**Six-axis industrial robot arm, 20 kg**

**Who and why**
- We sell robots to integrators who build handling cells for small and mid-sized factories.
- They need one floor-standing arm that serves several machines. It comes with a vacuum tool for light flat goods such as shoe soles.

**Targets**
- Payload: 20 kg with tool; its centre up to 100 mm ahead of the tool face and 100 mm off the tool axis.
- Reach: 1,722 mm from the vertical axis to the wrist centre.
- Speed: at least 150°/s on the first three axes, 300°/s on the wrist axes.
- Travel, axes 1 to 6: at least 300, 200, 200, 360, 240 and 600°.
- Repeatability: ±0.1 mm.
- Mass: at most 250 kg, for the usual shop hoist.
- The vacuum tool lifts a flat part of 1 kg.

**Duty and surroundings**
- Two shifts a day, holding full payload at any reach.
- Factory halls at 5 to 40 °C, with dust and oil mist. No grease may drip on the goods.

**Safety**
- Every axis holds its load when power fails.
- Hard stops at both ends of the first three axes end a runaway at full speed.
- Position is kept for a year with the mains off.

**Must fit**
- Floor plate: four M16 anchors on a 330 mm square.
- Tools: ISO 9409-1-50-4-M6.
- Our separate cabinet: six 200 V servo drives, a switched 24 V brake output for each, and two size 24B plugs.
- Two 8 mm air lines; the cell supplies the vacuum.

**Volume and cost**
- 400 a year.
- A middle-priced product: cost matters, but not ahead of reach and payload.
- Wearing parts and motors can be changed on site.
- Processes and suppliers are open.

## Design

**What 20 kg means at each axis**

The load's centre can lie 125 + 100 mm ahead of the wrist centre and 100 mm aside, so 246 mm away. That gives 20 × 9.81 × 0.246 = 48 N m, and about 52 N m with the wrist's own weight, at both J4 and J5. J6 sees 20 × 9.81 × 0.1 = 20 N m.

The shoulder decides the arm. I estimate 38 kg for the lower arm, 28 for the elbow, 20 for the forearm and 6 for the wrist. Stretched level, J2 holds (38 × 0.4 + 28 × 0.83 + 20 × 1.3 + 6 × 1.6 + 20 × 1.8) × 9.81, or about 1,080 N m. J3 holds about 365 N m.

**Links that give the reach**

J2 stands 170 mm ahead of J1 and 504 mm up. The lower arm is 780 mm long. The wrist centre lies 760 mm along the forearm and 140 mm off J3, so 773 mm from it. The sum is 170 + 780 + 773 = 1,723 mm.

**No parallel link, no balancer**

A parallel link could drive J3 from the shoulder. It would take 13.3 kg of motor and reducer off the elbow and save 13.3 × 9.81 × 0.78 = 102 N m at J2, under a tenth. But a parallelogram jams when its bars line up, so it cannot give the 200° asked of J3.

A balancing spring that carries 500 N m on a 100 mm lever needs 5 kN, and has to follow 245° of shoulder travel. The J2 drive is rated at 1,100 N m and, on these estimates, holds the load alone, so I leave the spring out. That margin is only 2%, and it shapes everything beyond the shoulder: each extra kilogram in the forearm costs about 13 N m.

**Six drives**

J1 to J3 get cycloidal reducers, whose own bearings carry the links. J4 to J6 get hollow strain wave units. At J4 such a unit weighs 4.1 kg; a heavier one would cost J2 about 10 N m for each extra kilogram.

Rated motor torque times ratio is 941, 1,390, 483, 102, 102 and 64 N m from J1 to J6; J3 counts 152 of its 153 to 1, as its motor rides on the output. The reducers allow 980, 1,225, 412, 76, 63 and 25. I rate the joints at 750, 1,100, 385, 71, 63 and 25 N m, all above the loads worked out here.

J1 carries no weight, only inertia: about 185 kg m² at full stretch, without the motor's rotor. Its peak of 2,200 N m gives at most 12 rad/s², so 170°/s takes at least a quarter of a second.

**A free hole through J1 and J4**

A J1 motor on the axis would be simpler, but would push twelve leads and two air hoses outside. At a radius of 200 mm, 340° of turn needs 1.2 m of loose loop round the base. So the motor stands 110 mm off the axis and drives a hollow reducer through 22 and 88 teeth, 147 to 1 in all. A guide tube with a 52 mm bore carries the harness. J4 does the same with 30 and 48 teeth and a 25 mm bore.

At rated joint speed these gears run at 9.6 and 11.3 m/s. They are carburised 16MnCr5 with ground flanks, and their motor pilots are placed within 0.06 mm.

**Wrist motors in the forearm**

Motors at the elbow would take only 1.7 × 9.81 × (0.56 + 0.48) = 17 N m off J2 and J3, and need long concentric shafts. Two belts, one behind each side cover, avoid those and are easy to change. J5's belt drives its reducer. J6's belt drives a cross shaft on the J5 axis and a mitre pair. J5 therefore also turns J6's train, and the controller must correct that.

**Iron below, aluminium above**

At 400 a year, patterns for sand casting pay and dies do not. The castings have draft, 3 mm of stock on milled faces, and reducer seats bored from as few set-ups as possible.

The base is cast iron; turret and lower arm are ductile iron, for stiffness. Counting only its two flanks, the lower arm's waist has 2 × 8 × 80 × 54² = 3.7 million mm⁴. J2's peak of 3,000 N m then gives 3,000,000 × 58 / 3,700,000 = 47 MPa. Elbow, gear case, forearm and wrist are A356-T6, because of the thin margin at J2. Shafts, hubs and tubes are turned from C45, and brackets are cut from sheet.

**Stops**

J1 and J2 stop on 25 mm pins of tempered 42CrMo4 in polyurethane sleeves. J2's peak puts up to 3,000 / 0.125 = 24 kN on a pin, about 30 mm from its seat: some 480 MPa, which it bears elastically. At full speed a pin bends, and is then renewed. Whether it can take J1's ½ × 185 × 2.97² = 816 J, plus the rotor's energy and the push of a motor still driving, without breaking must still be worked out.

J3 has a block with a 25 mm bumper for the way up and a 10 mm pad for the way down. The pad is short because the fork meets the J2 reducer less than 2° past the 85° limit.

**Harness, air and memory**

A slack turn in the base spreads J1's ±170° over about 1 m of lead. A loop through the elbow's rear cover spreads J4's ±200° over 1.15 m. Both stay near 175° a metre, so the leads are torsion cable. The leads of J3 to J6 run inside the lower arm in a 36 mm conduit. The air hoses run outside, with slack at J3, J4 and J6.

Two lithium cells under a lid in the base back up the encoders. Two cells of 2.4 Ah at 0.3 mA last 16,000 h.

**Putting it together**

The J1 reducer goes into the turret, which is lowered onto the base and screwed from below. J2's drive, the lower arm, J3's reducer, the elbow and J3's motor follow. The J4 drive is built on the bench. Neck and forearm go on together, and a long driver reaches the neck's screws through a 70 mm hole in the fork's root. The harness comes finished and is pulled through from the elbow. Gauge pins in reamed holes set each axis's zero. The J1 and J2 motors stand free, and the other motors and the belts lie under covers. The gear cases of J1 to J4 and of the wrist have grease inlets and outlets.

**Check against the brief**

- Payload: to be tested. On estimated masses the rated torques hold it at all six axes, but the 2% to spare at J2 and 5% at J3 are less than the estimate's likely error. Weigh the first castings, and lighten them if either axis is over its rating.
- Reach: met, 1,723 mm.
- Speed: met by ratio; 165°/s or more at J1 to J3, 360°/s or more at the wrist, with no motor above 4,800 of its 5,000 rpm.
- Travel: met; 340, 245, 240, 400, 270 and 720°. J3's new lower stop will take part of its 240°, but must leave the 200° asked.
- Repeatability: to be tested.
- Mass: to be tested. The estimate, taken from arms of this size, is 221.5 kg with the tool.
- Vacuum tool: with 60 kPa of vacuum from the cell, two 25 mm cups hold 2 × 491 × 0.06 = 59 N, six times the part's weight. To be tested in motion.
- Two shifts: to be tested. J2's peak of 3,000 N m passes the J1 bearing's rating of 2,450 N m for moments, so its short-time rating must be confirmed.
- Heat, dust and grease: to be tested. The elbow may reach 75 °C inside, but servo motors are usually rated in air of 40 °C. J3's must hold 365 / 152 = 2.4 of its 3.18 N m there, so its maker must confirm that, or the elbow needs cooling.
- Holding without power: met; the J2 brake holds 16 × 145.6 = 2,330 N m against 1,080, J3's 580 against 365, those of J4 and J5 120 each against 52 and J6's 75 against 20. J1 carries no weight and has a brake too.
- Hard stops: missed at J3's lower end. The pad holds the arm's weight or a slow jog, but a full-speed runaway ends on the J2 reducer. Before release, J3 must stop sooner, on a deeper bumper sized for that runaway with the motor still pushing; the brief leaves up to 40° for it. The model doesn't have this change yet: it still has the 10 mm pad and J3's full 240° of travel. This end and the others are to be tested.
- Memory: met, 1.8 years by calculation.
- Anchors, tool face, plugs and air lines: met; 18 mm holes on a 330 mm square, four M6 on a 50 mm circle, two 24B sockets and two 8 mm unions.
- Cabinet: 200 V motors and 24 V brakes suit it. It must still be confirmed that its drives give J2's 19 A, and 57 A at peak, and that its plugs' contacts match.
- Service on site: met by layout for motors and belts. But the brakes sit in the motors, so the arm or the wrist can fall when a motor or a wrist belt is taken off. The service instructions therefore call for a prop or sling that carries it first. The seals on the J1 and J4 guide tubes come out only when the joint is taken apart, so their change on site is to be tested. The J4 bush is renewed with its seal. No way is shown yet to change the harness with the base bolted down, as its clamp and slack turn lie inside; that job must be planned before release.
- Cost: not costed. The four spur gears need an outside flank grinder.

design.py (build123d, millimetres) builds the pieces and their assembly, and ends with product, the parts list, where each made piece names the folder of its shop programs. Its other words: bodies: what moves as one, the first standing still; joins: how the copies of a body hold; joints: a tree, each at 0 in the pose drawn; couples: gears, screws, belts and cables; cables: drawn only; order: each copy with the way it comes from, and how far; show: about six seconds of the product at work; stands: false if it is held, hung or bolted down; mounted: what a wall, door or bench holds; yearly: how many are made in a year; spec: the ratings, loads, sizes and flows of such a product; drives: what moves each axis; tools: tool points with their payload; unit: two parts of one bought reducer or screw; tolerances: datums, sizes and fits that matter, by piece. Part 1 of 5:

FILE: design.py
"""Six-axis industrial robot arm, 20 kg payload, 1,722 mm reach, with a vacuum tool."""

import functools
import math
from typing import NamedTuple

from build123d import *


# ---------------------------------------------------------------- axes and pose
SHOULDER_X, SHOULDER_Z = 170, 504  # J2 ahead of J1 and above the floor
ARM_LENGTH = 780  # J2 to J3
ELBOW_OFFSET = 140  # J3 to J4
FOREARM_LENGTH = 760  # J3 to the wrist centre, along J4
FLANGE_X = 125  # wrist centre to the tool face
POSE = {"J1": 0, "J2": -11.3, "J3": 24.3, "J4": 0, "J5": 65, "J6": 0}  # from arm upright, forearm level, flange forward
TRAVEL = {"J1": (-170, 170), "J2": (-90, 155), "J3": (-155, 85), "J4": (-200, 200), "J5": (-135, 135), "J6": (-360, 360)}

# ---------------------------------------------------------------- shop standards
STOCK = 3  # machining allowance on castings
DRAFT, BLEND = 1.5, 4  # degrees, and the radius in a casting's inside corners
PLAY, PILOT_PLAY = 0.03, 0.02  # comes off a made spigot that locates, and off a bought unit's pilot, which is h7 in a seat of H7
GRIP = 0.01  # goes onto the seat of a bearing's inner ring; the outer rings slide in seats of H7
SQUEEZE = 0.2  # of an O-ring between two faces
LEAD_IN = 0.5  # chamfer on bores and spigots
DOWEL_D, DOWEL_L, DOWEL_PLAY = 6, 12, 0.1  # a dowel beside a spigot has play in its second hole
ZERO_PIN, SMALL_ZERO_PIN = 10, 4  # each axis is mastered by a gauge pin in a reamed hole of both its links: J1 to J3, and J4 to J6
PITCH = {3: 0.5, 4: 0.7, 5: 0.8, 6: 1, 8: 1.25, 10: 1.5, 12: 1.75}
CLEARANCE = {3: 3.4, 4: 4.5, 5: 5.5, 6: 6.6, 8: 9, 10: 11, 12: 13.5}
COUNTERBORE = {3: 6.5, 4: 8, 5: 9.5, 6: 11, 8: 14, 10: 17.5, 12: 20}
CAP_HEAD = {3: (5.5, 2.5), 4: (7, 3), 5: (8.5, 4), 6: (10, 5), 8: (13, 6), 10: (16, 8), 12: (18, 10)}  # ISO 4762: head, key
DRILL_POINT = 140
WAYS = {"+X": (1, 0, 0), "-X": (-1, 0, 0), "+Y": (0, 1, 0), "-Y": (0, -1, 0), "+Z": (0, 0, 1), "-Z": (0, 0, -1)}
UP = (Align.CENTER, Align.CENTER, Align.MIN)
DOWN = (Align.CENTER, Align.CENTER, Align.MAX)


class Holes(NamedTuple):
    """Holes in a face that looks toward way."""
    way: str
    at: list
    d: float
    depth: float
    thread: float = 0  # tapped so deep
    pitch: float = 0
    head: tuple = ()  # counterbore over the face: diameter, height
    reamed: bool = False
    point: float = DRILL_POINT


class Seat(NamedTuple):
    """A round recess or bore in a face that looks toward way."""
    way: str
    at: tuple
    d: float
    depth: float
    lead: float = LEAD_IN


class Groove(NamedTuple):
    """The groove of an O-ring in a face that looks toward way; d is its middle."""
    way: str
    at: tuple
    d: float
    width: float
    depth: float


class Flat(NamedTuple):
    """A milled face: all stock over it goes, within size."""
    way: str
    at: tuple
    size: tuple
    stock: float = 12


class Sheet(NamedTuple):
    """A piece of sheet that lies on z = 0; flanges fold up at a radius of one thickness."""
    t: float
    edge: list  # anticlockwise: corners (x, y), or circles (x, y, r)
    holes: list  # (x, y, d), or (x, y, d, travel along x) for a slot
    flanges: dict = {}  # number of the edge: height
    windows: list = []


def on(way, point=(0, 0, 0)):
    """The plane through point that looks toward way, which is the name of an axis or a direction."""
    return Plane(point, x_dir=(0, 1, 0) if "X" in way else (1, 0, 0), z_dir=WAYS[way]) if way in WAYS else Plane(point, z_dir=way)


def circle(way, centre, pcd, count, start=0):
    """The points of a bolt circle."""
    angles = [math.radians(start + 360 * k / count) for k in range(count)]
    return [tuple(on(way, centre).from_local_coords((pcd / 2 * math.cos(a), pcd / 2 * math.sin(a)))) for a in angles]


def tapped(way, at, d, thread, pitch=0):
    pitch = pitch or PITCH[d]
    return Holes(way, at, d, thread + math.ceil(3 * pitch), thread, pitch)


def clear(way, at, d, depth, sunk=0):
    """Clearance holes for screws of size d, whose heads bear at the points, sunk so deep."""
    return Holes(way, at, CLEARANCE[d], depth + 1, head=(COUNTERBORE[d], sunk) if sunk else ())


def reamed(way, at, d, depth):
    return Holes(way, [at], d, depth, reamed=True)


def face_groove(way, at, ring):
    return Groove(way, at, ring[0] + ring[1], 1.4 * ring[1], (1 - SQUEEZE) * ring[1])


def ring_recess(way, at, ring):
    """The recess for an O-ring (bore, cord) between two faces; the grease holds the ring against its wall."""
    return Seat(way, at, ring[0] + 2 * ring[1], (1 - SQUEEZE) * ring[1], 0)


def spigot(d):
    return d - PILOT_PLAY


def corners_of(x0, x1, y0, y1, r):
    """A rounded rectangle, as circles for outline."""
    return [(x0 + r, y0 + r, r), (x1 - r, y0 + r, r), (x1 - r, y1 - r, r), (x0 + r, y1 - r, r)]


def tangents(circles, inset=0):
    """Start, middle and end of the arc on each circle (x, y, r) of an anticlockwise outline; r < 0 is a hollow corner."""
    normals = [math.atan2(b[1] - a[1], b[0] - a[0]) - math.acos((a[2] - b[2]) / math.dist(a[:2], b[:2])) for a, b in zip(circles, circles[1:] + circles[:1])]
    arcs = []
    for k, (x, y, r) in enumerate(circles):
        sweep = (normals[k] - normals[k - 1]) % math.tau - math.tau * (r < 0)
        arcs.append([(x + (r - inset) * math.cos(a), y + (r - inset) * math.sin(a)) for a in (normals[k - 1], normals[k - 1] + sweep / 2, normals[k])])
    return arcs


def outline(circles, inset=0):
    """The face within arcs on those circles and the tangents between them."""
    arcs = tangents(circles, inset)
    return Face(Wire([e for a, b in zip(arcs, arcs[1:] + arcs[:1]) for e in (Edge.make_three_point_arc(*a), Edge.make_line(a[2], b[0]))]))


def disc(x, y, r):
    return Pos(x, y) * Face(Wire.make_circle(r))


def side(y):
    """A side view at that y: a sketch's x and y are the piece's x and z."""
    return Plane.XZ.offset(-y)


def boss(face, plane, height, edge=0, draft=DRAFT):
    """A cast boss on the plane, drafted, with a round top edge; a negative height stands on the plane's back."""
    with BuildPart() as part:
        extrude(face, abs(height), dir=(0, 0, 1), taper=draft)
        if edge:
            fillet(part.faces().sort_by(Axis.Z)[-1].edges(), edge)
    return plane.location * (part.part if height > 0 else part.part.mirror(Plane.XY))


def cushion(face, near, far, edge, draft=DRAFT):
    """A cast body from y = -near to far, drafted both ways from its parting at y = 0."""
    return boss(face, side(0), near, edge, draft) + boss(face, side(0), -far, edge, draft)


def section(profile):
    """Half a round piece, from corners (r, z) or (r, z, radius)."""
    face = Face(Wire.make_polygon([p[:2] for p in profile]))
    for p in profile:
        if len(p) > 2:
            face = face.fillet_2d(p[2], [min(face.vertices(), key=lambda v: math.dist((v.X, v.Y), p[:2]))])
    return Plane.XZ * face


def round_body(profile, plane=Plane.XY):
    return plane.location * Solid.revolve(section(profile), 360, Axis.Z)


def steps(outside, inside=(), lead=LEAD_IN):
    """The corners of a turned piece from its diameters (d, z from, z to), with every square edge chamfered."""
    inside = inside or [(0, outside[0][1], outside[-1][2])]
    points = [(d / 2, z) for d, *ends in outside for z in ends] + [(d / 2, z) for d, *ends in inside for z in ends][::-1]
    return chamfered(points, lead)


def chamfered(points, lead=LEAD_IN):
    out = []
    for a, b, c in zip(points[-1:] + points[:-1], points, points[1:] + points[:1]):
        u, v = Vector(b[0] - a[0], b[1] - a[1]), Vector(c[0] - b[0], c[1] - b[1])
        if b[0] > 0 and len(b) == 2 and u.normalized().cross(v.normalized()).Z > 0.999 and min(u.length, v.length) > 2.2 * lead:
            out += [(p.X, p.Y) for p in (Vector(b) - u.normalized() * lead, Vector(b) + v.normalized() * lead)]
        else:
            out.append(b)
    return out


def cutter(feature):
    """The shape that one hole, seat or groove takes away, pointing down from the origin."""
    r = feature.d / 2
    if isinstance(feature, Groove):
        return tube(feature.d + feature.width, feature.d - feature.width, -feature.depth, 0)
    if isinstance(feature, Seat):
        mouth = [(r, -feature.lead), (r + feature.lead, 0)] if feature.lead else [(r, 0)]
        return round_body([(0, -feature.depth), (r, -feature.depth), *mouth, (0, 0)])
    core = r - feature.pitch / 2
    wall = [(core, -feature.thread), (r, -feature.thread)] if feature.thread else []
    top = [(r, 0), (feature.head[0] / 2, 0), (feature.head[0] / 2, feature.head[1]), (0, feature.head[1])] if feature.head else [(r, 0), (0, 0)]
    return round_body([(0, -feature.depth - core / math.tan(math.radians(feature.point / 2))), (core, -feature.depth), *wall, *top])


def machine(*features):
    """Cuts flats, seats, grooves and holes into the part that is being built."""
    for feature in features:
        with Locations(*[on(feature.way, p).location for p in (feature.at if isinstance(feature, Holes) else [feature.at])]):
            if isinstance(feature, Flat):
                Box(*feature.size, feature.stock, align=UP, mode=Mode.SUBTRACT)
            else:
                add(cutter(feature), mode=Mode.SUBTRACT)


def turned(profile, *features):
    """A turned piece with its holes."""
    with BuildPart() as part:
        revolve(section(profile), Axis.Z)
        machine(*features)
    return part.part


def sheet_metal(sheet, *features):
    """A sheet piece with its holes and flanges."""
    t = sheet.t
    with BuildPart() as part:
        with BuildSketch():
            add(outline(sheet.edge)) if len(sheet.edge[0]) == 3 else Polygon(*sheet.edge, align=None)
            for x, y, d, *travel in sheet.holes:
                with Locations((x, y)):
                    SlotCenterToCenter(travel[0], d, mode=Mode.SUBTRACT) if travel else Circle(d / 2, mode=Mode.SUBTRACT)
            for window in sheet.windows:
                add(outline(window), mode=Mode.SUBTRACT)
        extrude(amount=t)
        for k, height in sheet.flanges.items():
            start, run = Vector(sheet.edge[k]), Vector(sheet.edge[k + 1]) - Vector(sheet.edge[k])
            with BuildSketch(Plane(start, x_dir=(run.Y, -run.X, 0), z_dir=-run)):
                with BuildLine():
                    Polyline((t, 2 * t), (t, height), (2 * t, height), (2 * t, 2 * t))
                    RadiusArc((2 * t, 2 * t), (0, 0), 2 * t)
                    Line((0, 0), (0, t))
                    RadiusArc((0, t), (t, 2 * t), -t)
                make_face()
            extrude(amount=-run.length)
        machine(*features)
    return part.part


class Gear(NamedTuple):
    module: float
    teeth: int
    start: float  # the teeth's ends along z
    end: float
    backlash: float = 0.08

    @property
    def pitch_d(self):
        return self.module * self.teeth

    @property
    def tip_d(self):
        return self.pitch_d + 2 * self.module


def tooth_gaps(gear):
    """The gaps of a 20 degree involute gear that has a tooth on +x."""
    pitch, angle = gear.pitch_d / 2, math.radians(20)
    base, root, out = pitch * math.cos(angle), pitch - 1.25 * gear.module, pitch + 1.2 * gear.module
    involute = lambda a: math.tan(a) - a
    half = lambda r: (math.pi * gear.module + 2 * gear.backlash) / (4 * pitch) - involute(angle) + involute(math.acos(min(base / r, 1)))
    radii = [root + (out - root) * k / 5 for k in range(6)]
    flank = [(r * math.cos(half(r)), r * math.sin(half(r))) for r in radii]
    other = [(x, -y) for x, y in flank]
    gap = Face(Wire([Edge.make_spline(other), Edge.make_line(other[-1], flank[-1]), Edge.make_spline(flank[::-1]), Edge.make_line(flank[0], other[0])]))
    return [Pos(0, 0, gear.start) * Rot(0, 0, 360 * (k + 0.5) / gear.teeth) * gap for k in range(gear.teeth)]


# ---------------------------------------------------------------- bought units, to catalogue sizes
class Servo(NamedTuple):
    """An AC servo motor: flange face on z = 0, shaft toward +z, plugs toward +x."""
    name: str
    flange: float
    thick: float
    pilot: float
    spigot: float
    pcd: float
    screw: int
    body: float
    brake: float
    cap: float
    shaft: float
    reach: float
    key: tuple  # width, length
    end_screw: int
    plug: float
    grams: int

    @property
    def shoulder(self):
        return self.spigot + 2

    @property
    def length(self):
        return self.body + self.brake + self.cap


J1_MOTOR = Servo("AC servo motor 130 frame, 2 kW, 6.4 N m, 5000 rpm, 24 V brake 12 N m, 17-bit absolute encoder, thermal protector, shaft seal", 130, 12, 110, 6, 145, 8, 150, 55, 35, 22, 55, (6, 32), 8, 30, 9000)
J2_MOTOR = J1_MOTOR._replace(name="AC servo motor 130 frame, 3 kW, 9.55 N m, 5000 rpm, 24 V brake 16 N m, 17-bit absolute encoder, thermal protector, shaft seal", body=175, grams=11500)
J3_MOTOR = Servo("AC servo motor 80 frame, 1 kW, 3.18 N m, 5000 rpm, 24 V brake 3.8 N m, 17-bit absolute encoder, thermal protector, shaft seal", 80, 8, 70, 3, 90, 6, 115, 40, 25, 19, 35, (6, 20), 6, 12, 3900)
WRIST_MOTOR = Servo("AC servo motor 60 frame, 400 W, 1.27 N m, 5000 rpm, 24 V brake 1.5 N m, 17-bit absolute encoder, thermal protector, shaft seal", 60, 7, 50, 3, 70, 5, 78, 36, 24, 14, 30, (5, 16), 5, 10, 1700)  # J4 to J6
KEYWAY = {4: (2.5, 1.8), 5: (3, 2.3), 6: (3.5, 2.8)}  # DIN 6885 by key width: depth in the shaft and in the hub


class Reducer(NamedTuple):
    """A reducer with its own output bearing: the flange seats on z = 0, the output looks toward +z."""
    name: str
    ratio: float
    flange: float
    thick: float
    pcd: float
    count: int
    screw: int
    pilot: float
    depth: float
    top: float  # end of the case
    out: float  # output face
    out_d: float
    out_pcd: float
    out_count: int
    out_screw: int
    bore: float
    grams: tuple  # case, output, input
    hollow: tuple = ()  # input shaft: bore, end diameter, end, bolt circle, thread


J1_REDUCER = Reducer("cycloidal reducer, hollow shaft, size 100C, 36.75 to 1, 980 N m, main bearing 2450 N m", 36.75, 250, 24, 233, 14, 10, 199, 16, 46, 56, 176, 142, 9, 12, 92, (8200, 10100, 1600), (68, 116, -42, 100, 6))
J2_REDUCER = Reducer("cycloidal reducer, size 125N, 145.6 to 1, 1225 N m, main bearing 3430 N m", 145.6, 221, 24, 204, 16, 10, 186, 18, 36, 44, 160, 132, 18, 10, 42, (5600, 8000, 600))
J3_REDUCER = Reducer("cycloidal reducer, size 40E, 153 to 1, 412 N m, main bearing 1666 N m", 153, 190, 24, 175, 16, 8, 160, 12, 38, 45, 130, 108, 8, 10, 34, (4300, 4800, 300))
J4_REDUCER = Reducer("strain wave reducer, size 32, hollow, with O-ring groove, 50 to 1, 76 N m", 50, 147, 11, 132, 12, 5, 115, 32.5, 21, 25, 97, 72, 12, 5, 44, (2900, 850, 380), (36, 54, -39.5, 45, 4))
J5_REDUCER = Reducer("strain wave reducer, size 25, hollow, with O-ring groove, 80 to 1, 63 N m", 80, 115, 9, 102, 12, 4, 90, 27.5, 18, 21, 76, 57, 12, 4, 35, (1430, 420, 200), (29, 42, -33.5, 35.5, 3))
J6_REDUCER = Reducer("strain wave reducer, size 20, hollow, with O-ring groove, 50 to 1, 25 N m", 50, 95, 8, 84, 12, 3, 74, 25.5, 16, 19, 62, 46, 8, 4, 26, (900, 270, 95), (21, 34, -31.5, 27.5, 3))
WAVE_SHAFT_PROUD, WAVE_THREAD = 1, 1.5  # a strain wave unit's hollow shaft stands so far out of its output face, and its threads are so many diameters deep
RELIEF_PLAY, RELIEF_DEPTH = 3, WAVE_SHAFT_PROUD + 1  # the recess in which that shaft's end spins free
CENTRE_BEARING, TRUNNION_BEARING, MITRE_BEARING, SHAFT_BEARING = (80, 100, 10), (50, 72, 12), (17, 35, 10), (15, 32, 9)  # 6816, 6910, 6003, 6002
J1_SEAL, J4_TUBE_SEAL, J4_SEAL, WRIST_SEAL = (60, 80, 8), (30, 47, 7), (100, 120, 12), (17, 30, 7)  # DIN 3760
TUBE_RING, OUTPUT_RING, HUB_RING = (63, 3), (80, 3), (52, 2)  # O-rings inside the output screws of J1, of J2 and J3, and of J4
DRAIN_RING, TRUNNION_RING, WRIST_RINGS = (10, 2), (63, 2), {"inner": (45, 2), "outer": (66, 2)}  # round the J1 drain, on the trunnion, and beside the J5 output screws
# The stop pins of J1 and J2 stay elastic under the drives' peak torque. At full speed they bend and so stop the arm, and are then renewed.
STOP_PIN_D, STOP_PIN_SEAT, STOP_PIN_PLAY, STOP_PIN_HEAD, STOP_PIN_GRIP, STOP_PIN_SCREW = 25, 40, 0.1, (30, 3), 31, 8
BUFFER_D, BUFFER_L = 35, 37  # the sleeve on a stop pin
STOP_PIN_END = BUFFER_L + STOP_PIN_HEAD[1]
STOP_PIN = steps([(STOP_PIN_D - STOP_PIN_PLAY, -STOP_PIN_SEAT, BUFFER_L), (STOP_PIN_HEAD[0], BUFFER_L, STOP_PIN_END)])
STOP_PIN_HOLE = clear("+Z", [(0, 0, STOP_PIN_GRIP)], STOP_PIN_SCREW, STOP_PIN_GRIP + STOP_PIN_SEAT, STOP_PIN_END - STOP_PIN_GRIP)
CONDUIT_D, GUIDE_D = 36, 40  # the conduit, and the wider clamp in which it slides
BUNDLE_D, BRANCH_D = 34, 24  # cushioned clamps that squeeze all leads and hoses in the base, and the four leads of J1 and J2 on the turret
CLAMP_R, CLAMP_REACH, CLAMP_T = CONDUIT_D / 2 + 3, CONDUIT_D / 2 + 12, 2.4
PLUG_D, PLUG_PITCH, PLUG_L = 10, 1, 8  # grease plugs, DIN 908 M10x1


def case_circle(unit, way, centre):
    return circle(way, centre, unit.pcd, unit.count)


def output_circle(unit, way, centre):
    return circle(way, centre, unit.out_pcd, unit.out_count, 180 / unit.out_count if unit.out_count % 2 == 0 else 0)


def input_circle(unit, way, centre):
    return circle(way, centre, unit.hollow[3], 6)


def motor_circle(motor, way, centre):
    return circle(way, centre, motor.pcd, 4, 45)


def grease_ports(way, at, wall):
    return tapped(way, at, PLUG_D, wall + 2, PLUG_PITCH)


def stop_pin_seats(name, way, at):
    """The bored seats of stop pins, with a thread in each floor."""
    floors = [tuple(Vector(p) - Vector(WAYS[way]) * STOP_PIN_SEAT) for p in at]
    return {f"{name} seat {k}": Seat(way, p, STOP_PIN_D, STOP_PIN_SEAT) for k, p in enumerate(at, 1)} | {f"{name} screws": tapped(way, floors, STOP_PIN_SCREW, 24)}


def clamp_size(bore):
    """A clamp's outer radius, and the distance from its middle to its screw."""
    return CLAMP_R + (bore - CONDUIT_D) / 2, CLAMP_REACH + (bore - CONDUIT_D) / 2


# ---------------------------------------------------------------- base
ANCHOR_SQUARE, FOOT_CORNER, FOOT_WAIST, FOOT_H = 330, 35, 182, 26
BASE_SEAT, BASE_RIM, BASE_CEILING = 200, 205, 170  # the J1 reducer stands on the seat
BASE_CONE = [(0, 10), (174, 10), (142, 152, 30), (104, 178, 10), (102, BASE_RIM + STOCK), (0, BASE_RIM + STOCK)]
BASE_HOLLOW = [(0, -STOCK), (165, -STOCK), (131, 143, 20), (96, BASE_CEILING - 2, 10), (0, BASE_CEILING - 2)]
BOX_END, BOX_HALF, BOX_H, BOX_WALL = -300, 94, 160, 11  # the cable box at the back
PANEL_Z, PANEL_W, PANEL_H, PANEL_T, GASKET_T = 79, 170, 148, 5, 1.5
PANEL_WINDOW = (136, 114)
LID_X, LID_Z, LID_L, LID_W, LID_T = -246, 166, 92, 150, 2
LID_WINDOW = (64, 118)
J1_STOP_R, J1_STOP_Z, J1_STOP_L, J1_STOP_FOOT, J1_STOP_BLADE = 170, 186, 44, (96, 22), (20, 46)  # an upturned T: width and height of its foot and of its blade
J1_STOP_SCREWS, J1_STOP_GRIP, SHEAR_PIN, J1_ZERO_R = (-34, 34), 12, (16, 40), 157
J1_STOP_HOLES = {
    "screws": clear("+Z", [(0, y, J1_STOP_GRIP) for y in J1_STOP_SCREWS], 12, J1_STOP_GRIP, J1_STOP_FOOT[1] - J1_STOP_GRIP),
    "zero hole": reamed("+Z", (J1_STOP_R - J1_ZERO_R, 0, J1_STOP_BLADE[1]), ZERO_PIN, 14),
    "shear pin": reamed("-Z", (0, 0, 0), SHEAR_PIN[0] + DOWEL_PLAY / 2, SHEAR_PIN[1] / 2 + 1),  # the pin is shut in between two blind holes
}
# Each gear case is filled at one end and drained at the other, so that new grease drives the old through its reducer.
DRAIN_ANGLE, DRAIN_D, DRAIN_Z, DRAIN_MOUTH = 100, 8, 190, 100  # the way through the J1 reducer's output lies between two of its screws
DRAIN_AT = circle("+Z", (0, 0, BASE_SEAT), J1_REDUCER.out_pcd, 1, DRAIN_ANGLE)[0]
TUBE_FLANGE, TUBE_FOOT, TUBE_PCD, TUBE_BORE, TUBE_TOP = 92, 188, 79, 52, 362
TUBE_COLLAR, TUBE_GROOVE = (J1_REDUCER.hollow[0] - 0.3, 30), (TUBE_RING[0], 19, 4)  # diameter and end; diameter, start and width
BOX_CEILING, BASE_CLAMP_X, EARTH_POINT = BOX_H - BOX_WALL, -150, (-160, -65)
PANEL_POINTS = [(y, z) for y in (-77, 77) for z in (-65, 0, 65)]
LID_POINTS = [(x, y) for x in (-38, 38) for y in (-67, 0, 67)]
LIFTING_POINTS = [(x * ANCHOR_SQUARE / 2, y * (ANCHOR_SQUARE / 2 - 42)) for x in (-1, 1) for y in (-1, 1)]
BASE = {
    "sole": Flat("-Z", (0, 0, 0), (700, 500)),
    "output screws": clear("-Z", output_circle(J1_REDUCER, "-Z", (0, 0, BASE_CEILING)), J1_REDUCER.out_screw, BASE_SEAT - BASE_CEILING, 4),
    "dowels": Holes("-Z", [(ANCHOR_SQUARE / 2 - 42, y, 0) for y in (-ANCHOR_SQUARE / 2, ANCHOR_SQUARE / 2)], 12, FOOT_H + 3, reamed=True),
    "lifting holes": tapped("+Z", [(x, y, FOOT_H) for x, y in LIFTING_POINTS], 12, FOOT_H + 3.5),  # for eye bolts
    "clamp screw": tapped("-Z", [(BASE_CLAMP_X, clamp_size(BUNDLE_D)[1], BOX_CEILING)], 6, 14),
    "earth screw": tapped("+Z", [(*EARTH_POINT, BOX_H - 1)], 6, BOX_WALL + 2)._replace(head=(14, 2)),
    "rim": Flat("+Z", (0, 0, BASE_RIM), (400, 220)),
    "stop face": Flat("+Z", (6.5 - J1_STOP_R, 0, J1_STOP_Z), (63, 120)),
    "stop screws": tapped("+Z", [(-J1_STOP_R, y, J1_STOP_Z) for y in J1_STOP_SCREWS], 12, 21),
    "shear pin": reamed("+Z", (-J1_STOP_R, 0, J1_STOP_Z), SHEAR_PIN[0], SHEAR_PIN[1] / 2 + 1),
    "drain": Holes("+Z", [DRAIN_AT], DRAIN_D, BASE_SEAT - DRAIN_Z),
    "drain ring": ring_recess("+Z", DRAIN_AT, DRAIN_RING),
    "J1 grease": grease_ports("+Y", [(DRAIN_AT[0], DRAIN_MOUTH, DRAIN_Z)], PLUG_L)._replace(depth=34, head=(17.5, 7)),
    "reducer seat": Seat("+Z", (0, 0, BASE_RIM), J1_REDUCER.out_d, BASE_RIM - BASE_SEAT),
    "tube seat": Seat("+Z", (0, 0, BASE_SEAT), TUBE_FLANGE, BASE_SEAT - TUBE_FOOT),
    "tube screws": tapped("+Z", circle("+Z", (0, 0, TUBE_FOOT), TUBE_PCD, 4, 45), 5, TUBE_FOOT - BASE_CEILING + 4),
    "anchors": Holes("+Z", circle("+Z", (0, 0, FOOT_H - 1.5), ANCHOR_SQUARE * math.sqrt(2), 4, 45), 18, FOOT_H, head=(34, 3)),  # M16
    "lid face": Flat("+Z", (LID_X, 0, LID_Z), (LID_L + 6, LID_W + 6)),
    "lid screws": tapped("+Z", [(LID_X + x, y, LID_Z) for x, y in LID_POINTS], 4, LID_Z - BOX_H + BOX_WALL + 2),
    "panel face": Flat("-X", (BOX_END, 0, PANEL_Z), (220, 190)),
    "panel screws": tapped("-X", [(BOX_END, y, PANEL_Z + z) for y, z in PANEL_POINTS], 5, 9),
}

# connector plate and battery board
SOCKET_Y, SOCKET_CUTOUT, SOCKET_HOLES = (-42, 42), (35, 108), (32, 130)  # heavy-duty connector, size 24B
SOCKET_POINTS = [(y + u * SOCKET_HOLES[0] / 2, v * SOCKET_HOLES[1] / 2) for y in SOCKET_Y for u in (-1, 1) for v in (-1, 1)]
AIR_POINTS, UNION_NUT = [(0, 30), (0, 2)], (14, 17, 4)  # thread, across flats, height
PANEL_HOLES = [(x, y, CLEARANCE[5]) for x, y in PANEL_POINTS]
CONNECTOR_PLATE = Sheet(PANEL_T, corners_of(-PANEL_W / 2, PANEL_W / 2, -PANEL_H / 2, PANEL_H / 2, 8), PANEL_HOLES + [(x, y, UNION_NUT[0] + 0.5) for x, y in AIR_POINTS],
                        windows=[corners_of(x - SOCKET_CUTOUT[0] / 2, x + SOCKET_CUTOUT[0] / 2, -SOCKET_CUTOUT[1] / 2, SOCKET_CUTOUT[1] / 2, 2) for x in SOCKET_Y])
GASKET = Sheet(GASKET_T, CONNECTOR_PLATE.edge, PANEL_HOLES, windows=[corners_of(-PANEL_WINDOW[0] / 2, PANEL_WINDOW[0] / 2, -PANEL_WINDOW[1] / 2, PANEL_WINDOW[1] / 2, 10)])
SOCKET_THREADS = tapped("+Z", [(x, y, PANEL_T) for x, y in SOCKET_POINTS], 4, PANEL_T + 2)
POWER_PINS, SIGNAL_PINS = (2, 17, 2.5), (4, 16, 1.6)  # columns, rows, thickness; the contacts of an insert are all alike
BOARD_W, BOARD_L, BOARD_T, BOARD_HOLE, STANDOFF_D, STANDOFF_L = 58, 112, 1.6, 3.2, 4.2, 10
BATTERY_PLUG, CELL_X, CELL_Y = (0, 42), 11, 9  # on the board
HOLDER_HOLES = [(x + u, CELL_Y - v, 2.64) for x in (-CELL_X, CELL_X) for u, v in ((6, 2.75), (-6, 49.23))]  # AA holder, Keystone 2460
BOARD_POINTS = [(x, y) for x in (-24, 24) for y in (-51, 51)]
BATTERY_LID = Sheet(LID_T, corners_of(-LID_L / 2, LID_L / 2, -LID_W / 2, LID_W / 2, 8), [(x, y, CLEARANCE[4]) for x, y in LID_POINTS] + [(x, y, STANDOFF_D) for x, y in BOARD_POINTS])
LID_GASKET = Sheet(GASKET_T, BATTERY_LID.edge, BATTERY_LID.holes[:len(LID_POINTS)], windows=[corners_of(-LID_WINDOW[0] / 2, LID_WINDOW[0] / 2, -LID_WINDOW[1] / 2, LID_WINDOW[1] / 2, 6)])

# ---------------------------------------------------------------- turret and J1 drive
TURRET_SEAT, DECK = BASE_SEAT + J1_REDUCER.out, 350
J1_GEAR, J1_PINION = Gear(2, 88, 0, 20), Gear(2, 22, 26, 48)
GEAR_GRADE, PILOT_POSITION = 6, 0.06  # a gear grinder finishes the flanks of the J1 and J4 spur gears to that grade of ISO 1328, and their motors' pilots lie within that zone
J1_MOTOR_ANGLE = 100
J1_CASE_TURN = 180 / J1_REDUCER.count - J1_MOTOR_ANGLE  # two case screws straddle the pinion's well
PINION_WELL = [(0, 279), (11, 279, 3), (12, 288, 3), (32, 288, 6), (36, 312), (46, 332), (46, 375), (0, 375)]  # 6 of iron stay over those screws' holes
J1_CENTRES = (J1_GEAR.pitch_d + J1_PINION.pitch_d) / 2
J1_MOTOR_AT = (J1_CENTRES * math.cos(math.radians(J1_MOTOR_ANGLE)), J1_CENTRES * math.sin(math.radians(J1_MOTOR_ANGLE)), DECK)
J1_GEAR_Z = TURRET_SEAT - J1_REDUCER.hollow[2] - 3
CENTRE_BEARING_Z = 324
J2_SEAT, J2_MOTOR_Y = -61, 45  # the two faces of the shoulder
J2_MOTOR_WALL = 24  # keeps the motor's screws out of the grease
DRUM = [(0, TURRET_SEAT - 9), (132, TURRET_SEAT - 9), (132, 284, 5), (110, 288, 8), (108, 336, 14), (0, 342)]
GEAR_ROOM = [(0, 235), (95, 235), (95, 324, 8), (64, 328, 2), (60, CENTRE_BEARING_Z - STOCK), (36, CENTRE_BEARING_Z - STOCK), (36, 333), (33, 335), (33, 375), (0, 375)]
COLUMN = [(160, 268, 18), (184, 268, 18), (250, 360, -50), (SHOULDER_X, SHOULDER_Z, 96), (76, 300, 20)]
SHOULDER_RING = [(0, J2_SEAT - STOCK), (111, J2_SEAT - STOCK), (112.5, 0), (99, J2_MOTOR_Y - 8, 8), (92, J2_MOTOR_Y + STOCK), (0, J2_MOTOR_Y + STOCK)]
COLUMN_POCKET = [(124, 312, 10), (160, 312, 10), (160, 335, 10), (140, 376, 10), (102, 392, 10), (102, 358, 10)]
DECK_PAD = [(-46, 288, 22), (8, 288, 22), (62, 298, -28), (46, 335, 6), (46, DECK + 2, 6), (-86, DECK + 2, 6), (-86, 335, 6), (-100, 298, -28)]  # carries the J1 motor over its pinion
J2_STOP_R, J2_STOP_ANGLES = 135, (-107, 180)  # stop pins, from upright
J2_ZERO_R = 128  # the lower arm is mastered upright
J2_STOPS = [(SHOULDER_X + J2_STOP_R * math.sin(math.radians(a)), J2_SEAT, SHOULDER_Z + J2_STOP_R * math.cos(math.radians(a))) for a in J2_STOP_ANGLES]
GUARD_POINTS = [(72, 412), (72, 376)]
J1_CASE_POINTS = circle("-Z", (0, 0, TURRET_SEAT), J1_REDUCER.pcd, J1_REDUCER.count, J1_CASE_TURN)
TURRET = {
    "underside": Flat("-Z", (0, 0, TURRET_SEAT), (420, 280), 20),
    "case pilot": Seat("-Z", (0, 0, TURRET_SEAT), J1_REDUCER.pilot, J1_REDUCER.depth + 1, 1),
    "bearing face": Seat("-Z", (0, 0, CENTRE_BEARING_Z - STOCK - 1), 132, STOCK + 1, 0),
    "bearing seat": Seat("-Z", (0, 0, CENTRE_BEARING_Z), CENTRE_BEARING[1], CENTRE_BEARING[2] + 1, 1),  # the outer ring floats 1 under the floor
    "seal seat": Seat("-Z", (0, 0, CENTRE_BEARING_Z + CENTRE_BEARING[2] + 1), J1_SEAL[1], J1_SEAL[2] + 0.5),
    "case screws": tapped("-Z", [p for p in J1_CASE_POINTS if p[1] > -60], J1_REDUCER.screw, 19),
    "open case screws": tapped("-Z", [p for p in J1_CASE_POINTS if p[1] < -60], J1_REDUCER.screw, 35),
    **stop_pin_seats("J1 stop", "-Z", [(J1_STOP_R, 0, TURRET_SEAT)]),
    "J1 zero hole": reamed("-Z", (-J1_ZERO_R, 0, TURRET_SEAT), ZERO_PIN, 23),
    "deck": Flat("+Z", (-45, 60, DECK), (116, 280)),
    "motor pad": Flat("+Z", (21.5, 117, DECK), (63, 166)),
    "end of the pad": Seat("+Z", (21.5, 34, DECK + 12), 63, 12, 0),  # round
    "J1 motor pilot": Seat("+Z", J1_MOTOR_AT, J1_MOTOR.pilot, J1_MOTOR.spigot + 1),
    "J1 motor screws": tapped("+Z", motor_circle(J1_MOTOR, "+Z", J1_MOTOR_AT), J1_MOTOR.screw, 15),
    "J1 grease": grease_ports("+Z", [(-68, 10, DECK), (-58, -42, DECK)], 24),
    "J2 face": Flat("-Y", (SHOULDER_X, J2_SEAT, SHOULDER_Z), (330, 326)),
    "J2 pilot": Seat("-Y", (SHOULDER_X, J2_SEAT, SHOULDER_Z), J2_REDUCER.pilot, J2_REDUCER.depth + 1, 1),
    "J2 case screws": tapped("-Y", case_circle(J2_REDUCER, "-Y", (SHOULDER_X, J2_SEAT, SHOULDER_Z)), J2_REDUCER.screw, 19),
    **stop_pin_seats("J2 stop", "-Y", J2_STOPS),
    "J2 zero hole": reamed("-Y", (SHOULDER_X, J2_SEAT, SHOULDER_Z + J2_ZERO_R), ZERO_PIN, 3 - J2_SEAT),
    "guard screws": tapped("-Y", [(x, J2_SEAT, z) for x, z in GUARD_POINTS], 6, 12),
    "J2 motor face": Flat("+Y", (SHOULDER_X, J2_MOTOR_Y, SHOULDER_Z), (200, 200)),
    "J2 motor pilot": Seat("+Y", (SHOULDER_X, J2_MOTOR_Y, SHOULDER_Z), J2_MOTOR.pilot, J2_MOTOR_WALL + 2),
    "J2 motor screws": tapped("+Y", motor_circle(J2_MOTOR, "+Y", (SHOULDER_X, J2_MOTOR_Y, SHOULDER_Z)), J2_MOTOR.screw, 15),
    "J2 grease": grease_ports("+Y", circle("+Y", (SHOULDER_X, J2_MOTOR_Y, SHOULDER_Z), 152, 2, 90), J2_MOTOR_WALL + 1),
}
TUBE_L, SEAL_LEAD = TUBE_TOP - TUBE_FOOT, (1.5, 5)  # a long taper on each guide tube opens its seal's lip
J1_TUBE = chamfered([((TUBE_FLANGE - PLAY) / 2, 0), ((TUBE_FLANGE - PLAY) / 2, 6), (TUBE_COLLAR[0] / 2, 6), (TUBE_COLLAR[0] / 2, TUBE_COLLAR[1]), (J1_SEAL[0] / 2, TUBE_COLLAR[1]),
                     (J1_SEAL[0] / 2, TUBE_L - SEAL_LEAD[1]), (J1_SEAL[0] / 2 - SEAL_LEAD[0], TUBE_L), (TUBE_BORE / 2, TUBE_L), (TUBE_BORE / 2, 0)], 1)
BUSH_GRIP, BUSH_LIP = 0.1, 5  # acetal bushes with a round lip keep the leads off the rims of both guide tubes
J1_BUSH = chamfered([((TUBE_BORE + BUSH_GRIP) / 2, -15), ((TUBE_BORE + BUSH_GRIP) / 2, 0), (30, 0), (30, BUSH_LIP), (24, BUSH_LIP, 4), (24, -15)])
J1_TUBE_HOLES = clear("+Z", circle("+Z", (0, 0, 6), TUBE_PCD, 4, 45), 5, 6)
J1_GEAR_HUB = CENTRE_BEARING_Z - J1_GEAR_Z
J1_GEAR_BLANK = steps([(J1_GEAR.tip_d, 0, J1_GEAR.end), (86, J1_GEAR.end, J1_GEAR_HUB), (CENTRE_BEARING[0] + GRIP, J1_GEAR_HUB, J1_GEAR_HUB + 9.5)],
                      [(J1_REDUCER.hollow[1], 0, 3), (J1_REDUCER.hollow[0], 3, J1_GEAR_HUB + 9.5)])
J1_GEAR_HOLES = clear("+Z", input_circle(J1_REDUCER, "+Z", (0, 0, J1_GEAR.end)), 6, J1_GEAR.end - 3)
J1_PINION_BLANK = steps([(36, 0, J1_PINION.start), (J1_PINION.tip_d, J1_PINION.start, J1_PINION.end)], [(J1_MOTOR.shaft, 0, J1_PINION.end)])

# harness guard beside the turret, with the rating plate
GUARD_T, SHELF_Z = 3, 366
SPACER_AT, SPACER_L, SPACER_TILT = (-55, 417), 35, 35  # carries the clamp on the conduit's end over the J1 tube
BRANCH_SPACER_AT, BRANCH_SPACER_L = (48, 425), 60  # carries the clamp on the leads of J1 and J2
GUARD = Sheet(GUARD_T, [(40, 538), (-100, 410), (-76, 408), (-62, 396), (-62, SHELF_Z), (14, SHELF_Z), (14, SHELF_Z + 6), (22, SHELF_Z + 6), (22, 360), (84, 360), (84, 424), (62, 438), (18, 448), (20, 484), (52, 494), (50, 527)],
              [(x, y, CLEARANCE[6]) for x, y in [*GUARD_POINTS, SPACER_AT, BRANCH_SPACER_AT]], {0: 16, 4: 130})
SHELF_HOLE = (-24, 78)  # for the conduit's guide: x, and distance from the turret's face
RATING_AT, RATING_HOLES = (-2, 422), (-37, 37)
RATING_PLATE = Sheet(1, corners_of(-43, 43, -19, 19, 3), [(x, 0, CLEARANCE[3]) for x in RATING_HOLES])
GUARD_HOLES = {
    "rating plate": tapped("+Z", [(RATING_AT[0] + x, RATING_AT[1], GUARD_T) for x in RATING_HOLES], 3, GUARD_T + 1.5),
    "guide": clear("-Y", [(SHELF_HOLE[0], SHELF_Z - 2 * GUARD_T, SHELF_HOLE[1])], 6, GUARD_T),
}

# ---------------------------------------------------------------- lower arm: z runs from J2 to J3
ARM_INNER, ARM_PARTING, ARM_CROWN, ARM_WALL = 112, 128, 215, 8  # toward -y
ARM_WIDEST, ARM_FLAT = (100, 58, 80), (50, 31, 36)  # half widths at shoulder, waist and elbow: at the parting, and of the flat crown
ARM_WAIST_Z, ARM_WAIST_R = 385, 1500
ARM_FLANK = [(0, 0), (0.42, 0.07), (0.75, 0.3), (0.93, 0.65), (1, 1)]  # from parting to crown: share of the height, share of the narrowing
LOWER_SCOOP = [(115, 217), (107, 206), (88, 195), (55, 182), (0, 164), (-50, 153), (-110, 147)]  # z, height of the rim
UPPER_SCOOP = [(581, 217), (589, 206), (608, 195), (650, 180), (700, 166), (ARM_LENGTH, 154), (870, 148)]
ARM_PADS, ARM_PAD_SIZE, ARM_PAD_Y, ARM_PAD_HOLES = (164, 496), (80, 32), -219, 34
J2_OUTPUT_Y, J2_FLOOR = J2_SEAT - J2_REDUCER.out, -130
J3_SEAT, J3_FLANGE_Y, J3_CAP_Y = -115, -136, -145
J3_PORTS = circle("-Y", (0, J3_CAP_Y - 3, ARM_LENGTH), 92, 3, 60)
CLAMP_Y, CLAMP_Z = -150, (90, 668)  # conduit clamps
J2_LUG, J2_LUG_Y, J2_LUG_PAD = (-15, 33, J2_STOP_R - 17, J2_STOP_R + 19), -84, (-46, 50, 60, 178)  # the lug that meets the stop pins, and the thick wall behind it
J3_STOP_Y, J3_STOP_H, J3_STOP_SCREWS, J3_STOP_GRIP = -110, 30, [(-52, 632), (0, 632)], 18  # a block with a pad for the way down and a bumper for the way up
J3_STOP_OUTLINE = [(-66, 622, 4), (10, 622, 4), (10, 642, 4), (-15.5, 652.5, -6.5), (-24, 682, 2), (-54, 682, 2), (-89, 647, 2)]
BUMPER_D, BUMPER_L, BUMPER_STUD = 30, 25, (8, 13)
STOP_PAD_L = 10  # thin and stiff, to stop the fork short of the shoulder; the block is set to the lug with a feeler
BUMPER_FACES = [Plane((-22, 668, -J3_STOP_H / 2), z_dir=(1, 0, 0)), Plane((-78, 658, -J3_STOP_H / 2), z_dir=(-1, 1, 0)).offset(2)]
BUMPER_THREAD = tapped("+Z", [(0, 0, 0)], BUMPER_STUD[0], BUMPER_STUD[1] + 2)
J3_STOP_HOLES = clear("-Z", [(x, y, -J3_STOP_GRIP) for x, y in J3_STOP_SCREWS], 12, J3_STOP_GRIP, J3_STOP_H - J3_STOP_GRIP)
STOP_LUG, STOP_LUG_Y, J3_ZERO_ANGLE = (114, -147, 30), -102, 60  # the elbow's lug, by whose hole J3 is mastered at that angle
J3_ZERO_AT = tuple(Vector(STOP_LUG[0], -ARM_INNER, STOP_LUG[1] + ELBOW_OFFSET).rotate(Axis.Y, J3_ZERO_ANGLE) + (0, 0, ARM_LENGTH))
ARM = {
    "J2 rim": Flat("+Y", (0, J2_OUTPUT_Y + 5, 0), (200, 200)),
    "J2 seat": Seat("+Y", (0, J2_OUTPUT_Y + 5, 0), J2_REDUCER.out_d, 5),
    "J2 relief": Seat("+Y", (0, J2_OUTPUT_Y, 0), 60, 8, 0),
    "J2 ring recess": ring_recess("+Y", (0, J2_OUTPUT_Y, 0), OUTPUT_RING),
    "J3 face": Seat("+Y", (0, J3_SEAT + 5, ARM_LENGTH), 194, 5, 0),
    "J3 pilot": Seat("+Y", (0, J3_SEAT, ARM_LENGTH), J3_REDUCER.pilot, J3_REDUCER.depth + 1, 1),
    "J3 case screws": tapped("+Y", case_circle(J3_REDUCER, "+Y", (0, J3_SEAT, ARM_LENGTH)), J3_REDUCER.screw, 24),
    "tooling holes": clear("+Y", [(x, -ARM_INNER, z) for x, z in ((-36, 100), (-16, 101), (-30, 660), (5, 660))], 6, -J2_FLOOR - ARM_INNER + 1),
    "J2 zero hole": reamed("+Y", (0, J2_LUG_Y, J2_ZERO_R), ZERO_PIN, 14),
    "J3 zero hole": reamed("+Y", J3_ZERO_AT, ZERO_PIN, ARM_WALL + 2),
    "stop face": Flat("+Y", (-26, J3_STOP_Y, J3_STOP_SCREWS[0][1]), (90, 30), 6),
    "stop screws": tapped("+Y", [(x, J3_STOP_Y, z) for x, z in J3_STOP_SCREWS], 12, 24),
    "pads": [Flat("-Y", (0, ARM_PAD_Y, z), (90, 40)) for z in ARM_PADS],
    "pad holes": tapped("-Y", [(x * ARM_PAD_HOLES / 2, ARM_PAD_Y, z) for x in (-1, 1) for z in ARM_PADS], 8, 16),
    "output screws": clear("-Y", output_circle(J2_REDUCER, "-Y", (0, J2_FLOOR + 2, 0)), J2_REDUCER.out_screw, 28, 4),
    "grease": grease_ports("-Y", J3_PORTS, 12)._replace(head=(17.5, 4)),
    "J2 grease": grease_ports("-Y", [(0, J2_FLOOR + 2, -18)], 15)._replace(head=(17.5, 4)),
    "clamp screws": tapped("-Y", [(CLAMP_REACH, CLAMP_Y, z) for z in CLAMP_Z], 6, 14)._replace(head=(22, 4)),
}

# ---------------------------------------------------------------- elbow: x runs along J4, and J3 lies below the origin
# Elbow housing, gear case, forearm and wrist body are A356 in the T6 temper
J3_AT = (0, 0, -ELBOW_OFFSET)
ELBOW_HALF, ELBOW_WALL, ELBOW_TOP, ELBOW_BACK, ELBOW_FRONT, ELBOW_HUB = 68, 8, 131, -10, 130, 80
ELBOW_OUTLINE = [(0, -ELBOW_OFFSET, ELBOW_HUB), (ELBOW_FRONT - 15, -148, 20), (ELBOW_FRONT - 9, ELBOW_TOP - 14, 14), (8, ELBOW_TOP - 14, 14), (-37, -34, -30)]
ELBOW_ROOM = [(0, -ELBOW_OFFSET, 68), (96, -142, 12), (96, ELBOW_TOP - 20, 12), (16, ELBOW_TOP - 20, 12), (-37, -34, -40)]
J3_OUTPUT_Y, J3_MOTOR_Y = J3_SEAT + J3_REDUCER.out, -40
J3_WASHER = (10.5, 20, 2)  # hardened, 300 HV: they spread the output screws' preload over the aluminium

J3_COVER_Y, J3_COVER_H, J3_COVER_SIZE, J3_COVER_CORNER, J3_COVER_PCD, J3_OPENING = 70, 86, 126, 34, 146, 66
BAY_X, BAY_Z, BAY_OPENING, BAY_HOOD, BAY_FLANGE, BAY_SCREW_R = 68, 12, 29, 33, 50, 43  # the J3 motor's plugs face a bay in the opening and its cover: place from J3, and radii
J3_COVER_POINTS = [p[:2] for p in circle("+Z", (0, 0, 0), J3_COVER_PCD, 4)[1:] + [circle("+Z", (BAY_X, -BAY_Z, 0), 2 * BAY_SCREW_R, 1, angle)[0] for angle in (-65, 45)]]
SIDE_PLATE_Y, SIDE_PLATE, SIDE_PLATE_AT, SIDE_PLATE_T = -71, (116, 88), (58, 74), 2
SIDE_PLATE_POINTS = [(x, z) for x in (-50, 50) for z in (-36, 36)]
GLAND_AT, GLAND_HOLE = (6, 4), 41
SIDE_PLATE_SHEET = Sheet(SIDE_PLATE_T, corners_of(-SIDE_PLATE[0] / 2, SIDE_PLATE[0] / 2, -SIDE_PLATE[1] / 2, SIDE_PLATE[1] / 2, 8), [(x, y, CLEARANCE[5]) for x, y in SIDE_PLATE_POINTS] + [(*GLAND_AT, GLAND_HOLE)])
STOP_PAD, STOP_PAD_Y, STOP_PAD_HOLES = (54, 126, -26, 2), STOP_LUG_Y, (75, 105)
SWELLING, SWELLING_Y, ROUND_BOSS = [(60, -62, 16), (108, -42, 14), (108, 12, 14), (26, 12, 14), (22, -30, 14)], -73, (93, -93, 13)  # on the elbow's near side
BOSS_RECESS = (8, 2.5)  # in the round boss: radius, depth
TOP_BARS, TOP_BAR_Z = (42, 112), 145
FAR_PAD_HOLES, FAR_PAD_Z = (30, 86), 92  # an accessory pad, by which the casting is also screwed to its fixture
REAR_COVER_Z, REAR_COVER_SIZE, REAR_COVER_H, COVER_FLANGE, COVER_WALL = 58, (124, 136), 72, 6, 4
REAR_COVER_POINTS = [(y, z) for y in (-52, 52) for z in (-58, 58)]
J4_SEAT = 204
J4_GEAR, J4_PINION = Gear(1.5, 48, 0, 14), Gear(1.5, 30, 9, 26)
J4_CENTRES = (J4_GEAR.pitch_d + J4_PINION.pitch_d) / 2
J4_MOTOR_AT = (ELBOW_FRONT, 0, J4_CENTRES)
GEAR_CASE_POINTS = [(y, z) for y in (-52, 52) for z in (112, -72)] + [(y, -116) for y in (-36, 36)]
GEAR_CASE_DOWELS, DOWEL_SLOT = [(ELBOW_FRONT, -54, z) for z in (70, -48)], (6.03, 9, 7)  # the second stands in a slot: width, length, depth
ELBOW = {
    "cover face": Flat("+Y", (0, J3_COVER_Y, -ELBOW_OFFSET), (250, 170)),
    "cover screws": tapped("+Y", [(x, J3_COVER_Y, -ELBOW_OFFSET - y) for x, y in J3_COVER_POINTS], 4, 13),
    "far pad": Flat("+Y", (SIDE_PLATE_AT[0], J3_COVER_Y, FAR_PAD_Z), (100, 40)),
    "far pad holes": tapped("+Y", [(x, J3_COVER_Y, FAR_PAD_Z) for x in FAR_PAD_HOLES], 8, 13),
    "motor face": Seat("+Y", (0, J3_MOTOR_Y + STOCK + 1, -ELBOW_OFFSET), 130, STOCK + 1, 0),
    "motor pilot": Seat("+Y", (0, J3_MOTOR_Y, -ELBOW_OFFSET), J3_MOTOR.pilot, J3_MOTOR_Y - J3_OUTPUT_Y),
    "motor screws": tapped("+Y", motor_circle(J3_MOTOR, "+Y", (0, J3_MOTOR_Y, -ELBOW_OFFSET)), J3_MOTOR.screw, 14),
    "output screws": clear("+Y", output_circle(J3_REDUCER, "+Y", (0, J3_MOTOR_Y - 13, -ELBOW_OFFSET)), J3_REDUCER.out_screw, 24)._replace(head=(J3_WASHER[1] + 1, 13)),
    "J3 grease": grease_ports("-X", [(4 - ELBOW_HUB, J3_MOTOR_Y - 13, -ELBOW_OFFSET)], PLUG_L + 2)._replace(depth=44, head=(17.5, 5)),
    "hub rim": Flat("-Y", (0, J3_OUTPUT_Y - 4, -ELBOW_OFFSET), (156, 156), 6),
    "hub seat": Seat("-Y", (0, J3_OUTPUT_Y - 4, -ELBOW_OFFSET), J3_REDUCER.out_d, 4),
    "ring recess": ring_recess("-Y", (0, J3_OUTPUT_Y, -ELBOW_OFFSET), OUTPUT_RING),
    "plate face": Flat("-Y", (SIDE_PLATE_AT[0], SIDE_PLATE_Y, SIDE_PLATE_AT[1]), (126, 98)),
    "plate screws": tapped("-Y", [(SIDE_PLATE_AT[0] + x, SIDE_PLATE_Y, SIDE_PLATE_AT[1] + z) for x, z in SIDE_PLATE_POINTS], 5, 13),
    "pad holes": tapped("-Y", [(x, STOP_PAD_Y, -10) for x in STOP_PAD_HOLES], 6, 12),
    "zero hole": reamed("-Y", (STOP_LUG[0], STOP_LUG_Y, STOP_LUG[1]), ZERO_PIN, 16),
    "front": Flat("+X", (ELBOW_FRONT, 0, -20), (160, 320)),
    "case screws": tapped("+X", [(ELBOW_FRONT, y, z) for y, z in GEAR_CASE_POINTS], 8, 17),
    "dowels": Holes("+X", GEAR_CASE_DOWELS, DOWEL_D, 7.5, reamed=True),
    "back": Flat("-X", (ELBOW_BACK, 0, REAR_COVER_Z), (150, 150)),
    "rear screws": tapped("-X", [(ELBOW_BACK, y, REAR_COVER_Z + z) for y, z in REAR_COVER_POINTS], 5, 12),
    "top": Flat("+Z", (75, 0, TOP_BAR_Z), (130, 130)),
    "top holes": tapped("+Z", [(x, y, TOP_BAR_Z) for x in TOP_BARS for y in (-32, 32)], 8, 13),
}
REAR_COVER = {"face": Flat("-Z", (0, 0, 0), (150, 160)), "screws": clear("+Z", [(x, y, COVER_FLANGE) for x, y in REAR_COVER_POINTS], 5, COVER_FLANGE + STOCK, 4)}
J3_COVER = {"face": Flat("-Z", (0, 0, 0), (250, 180)), "screws": clear("+Z", [(x, y, COVER_FLANGE) for x, y in J3_COVER_POINTS], 4, COVER_FLANGE + STOCK, 4)}

# J4 gear case and drive
NOSE_R, NOSE_END, NOSE_TIP_R = 80, 258, 66
GEAR_CASE_OUTLINE = [(ELBOW_FRONT + 5, -134, 10), (176, -84, 14), (172, 109, 20), (ELBOW_FRONT + 5, ELBOW_TOP - 10, 10)]
GEAR_CASE_WALL, GEAR_CASE_GRIP = 10, 20
GAUGE_Y, GAUGE_X, GAUGE_W, GAUGE_T, GAUGE_HOLES = -82, (176, 274), 28, 3, (183, 195)  # zero gauge of J4
J4_ZERO_X = 267  # the gauge pin goes through the gauge into the neck
GAUGE_DOWEL, GAUGE_DOWELS = (4, 10), [(181, -8), (198, 8)]  # tight in the gear case, they bring the gauge back to its place
GAUGE_PIN_HOLE = reamed("-Z", (J4_ZERO_X, 0, 0), SMALL_ZERO_PIN, GAUGE_T + 1)
GAUGE_DOWEL_HOLES = Holes("-Z", [(x, -z, 0) for x, z in GAUGE_DOWELS], GAUGE_DOWEL[0], GAUGE_T + 1, reamed=True)
CASE_RIB, LONG_RIB, CASE_BOSS, CASE_BOSS_Y = (159, 168, -54, 38), (162, 202, 26, 35), (190, -42, 9), -76  # on the gear case's near side
ZERO_GAUGE = Sheet(GAUGE_T, [(GAUGE_X[1], -GAUGE_W / 2), (GAUGE_X[1], GAUGE_W / 2), (GAUGE_X[0], GAUGE_W / 2), (GAUGE_X[0], -GAUGE_W / 2)], [(x, 0, CLEARANCE[4]) for x in GAUGE_HOLES], {0: 22})
GEAR_CASE = {
    "back": Flat("-X", (ELBOW_FRONT, 0, 0), (160, 320)),
    "motor pilot": Seat("-X", J4_MOTOR_AT, WRIST_MOTOR.pilot, GEAR_CASE_WALL + 1),
    "motor screws": tapped("-X", motor_circle(WRIST_MOTOR, "-X", J4_MOTOR_AT), WRIST_MOTOR.screw, 12),
    "seal seat": Seat("-X", (ELBOW_FRONT, 0, 0), J4_TUBE_SEAL[1], J4_TUBE_SEAL[2] + 0.5),
    "dowels": reamed("-X", GEAR_CASE_DOWELS[0], DOWEL_D, 7.5),
    "front": Flat("+X", (J4_SEAT, 0, 0), (180, 180)),
    "unit pilot": Seat("+X", (J4_SEAT, 0, 0), J4_REDUCER.pilot, J4_REDUCER.depth + 1, 1),
    "unit screws": tapped("+X", case_circle(J4_REDUCER, "+X", (J4_SEAT, 0, 0)), J4_REDUCER.screw, 12),
    "screws": clear("+X", [(ELBOW_FRONT + GEAR_CASE_GRIP, y, z) for y, z in GEAR_CASE_POINTS], 8, GEAR_CASE_GRIP + 6, 48),
    "gauge face": Flat("-Y", (188, GAUGE_Y, 0), (50, 40)),
    "gauge screws": tapped("-Y", [(x, GAUGE_Y, 0) for x in GAUGE_HOLES], 4, 9),
    "gauge dowels": Holes("-Y", [(x, GAUGE_Y, z) for x, z in GAUGE_DOWELS], GAUGE_DOWEL[0], GAUGE_DOWEL[1] - GAUGE_T + 1.5, reamed=True),
    "boss hole": tapped("-Y", [(CASE_BOSS[0], CASE_BOSS_Y, CASE_BOSS[1])], 5, 8),
    **{name: grease_ports(way, [(158, WAYS[way][1] * (ELBOW_HALF - 3), 72)], 26)._replace(head=(17.5, 6)) for name, way in (("grease inlet", "-Y"), ("grease outlet", "+Y"))},
}
J4_INPUT_X, J4_OUTPUT_X = J4_SEAT + J4_REDUCER.hollow[2], J4_SEAT + J4_REDUCER.out
J4_GEAR_X = ELBOW_FRONT + 15
J4_GEAR_FACE, J4_GEAR_GRIP = J4_INPUT_X - J4_GEAR_X, 15
J4_GEAR_BLANK = steps([(J4_GEAR.tip_d, 0, J4_GEAR.end), (62, J4_GEAR.end, J4_GEAR_FACE + 3)], [(33, 0, J4_GEAR_FACE), (J4_REDUCER.hollow[1], J4_GEAR_FACE, J4_GEAR_FACE + 3)])
J4_GEAR_HOLES = clear("-Z", input_circle(J4_REDUCER, "-Z", (0, 0, J4_GEAR_FACE - J4_GEAR_GRIP)), 4, J4_GEAR_GRIP, J4_GEAR_FACE - J4_GEAR_GRIP)
J4_PINION_BLANK = steps([(26, 0, J4_PINION.start), (J4_PINION.tip_d, J4_PINION.start, J4_PINION.end)], [(WRIST_MOTOR.shaft, 0, J4_PINION.end)])
NOSE_L, NOSE_GRIP = NOSE_END - J4_SEAT, 20
NOSE_CAP = chamfered([(NOSE_R, 0.5), (NOSE_R, 20, 20), (73.5, NOSE_L - 6), (NOSE_TIP_R, NOSE_L), (J4_SEAL[1] / 2, NOSE_L), (J4_SEAL[1] / 2, NOSE_L - J4_SEAL[2] - 0.5), (55, NOSE_L - J4_SEAL[2] - 0.5),
                      (55, 23), (J4_REDUCER.pilot / 2, 23), (J4_REDUCER.pilot / 2, J4_REDUCER.thick), (74, J4_REDUCER.thick), (74, 0.5)])
NOSE_HOLES = clear("+Z", case_circle(J4_REDUCER, "+Z", (0, 0, NOSE_GRIP)), J4_REDUCER.screw, NOSE_GRIP - J4_REDUCER.thick, NOSE_L - NOSE_GRIP)
NECK_X, NECK_PCD, HUB_DOWEL_R = 265, 53, 41
HUB_PILOT, HUB_PILOT_L, HUB_CONE_L = 95, 4.5, 7  # the pilot is smaller than the seal's free lip, which a cone opens onto its track
HUB_L, J4_TUBE_COLLAR, J4_TUBE_L, J4_TUBE_BORE = NECK_X - J4_OUTPUT_X, (36, 3), 152, 25
HUB_RECESS, COLLAR_SEAT = ring_recess("-Z", (0, 0, 0), HUB_RING), HUB_L - J4_TUBE_COLLAR[1] - 0.5
J4_TUBE_FITS = J4_TUBE_SEAL[0] - 0.1, J4_TUBE_SEAL[0] + 0.04  # the seal's track, and the press seat; tube and bore are both ground
J4_HUB = chamfered([(53, -3), (53, 8), ((J4_SEAL[0] - PLAY) / 2, 8), ((J4_SEAL[0] - PLAY) / 2, HUB_L - HUB_PILOT_L - HUB_CONE_L), ((HUB_PILOT - PLAY) / 2, HUB_L - HUB_PILOT_L), ((HUB_PILOT - PLAY) / 2, HUB_L),
                    ((J4_TUBE_COLLAR[0] + 1) / 2, HUB_L), ((J4_TUBE_COLLAR[0] + 1) / 2, COLLAR_SEAT), (J4_TUBE_SEAL[0] / 2, COLLAR_SEAT), (J4_TUBE_SEAL[0] / 2, HUB_RECESS.depth),
                    (HUB_RECESS.d / 2, HUB_RECESS.depth), (HUB_RECESS.d / 2, 0), (J4_REDUCER.out_d / 2, 0), (J4_REDUCER.out_d / 2, -3)])
J4_HUB_HOLES = {"output": clear("+Z", output_circle(J4_REDUCER, "+Z", (0, 0, 18)), J4_REDUCER.out_screw, 18, HUB_L - 18), "neck": tapped("+Z", circle("+Z", (0, 0, HUB_L), NECK_PCD, 6), 8, 16),
                "dowel": reamed("+Z", (HUB_DOWEL_R, 0, HUB_L), DOWEL_D, 7.5)}
J4_TUBE_SEAT, J4_BUSH_L = (J4_TUBE_L - 30, J4_TUBE_L - J4_TUBE_COLLAR[1]), SEAL_LEAD[1] + 8
BEAD_Z, BEAD_H, BEAD_PLAY, BEAD_GROOVE_RAMP = (8.5, 11), 0.4, 0.3, 1.5  # a bead in the bush snaps into the tube and holds when warm; the seal's lip rides out over the ramp
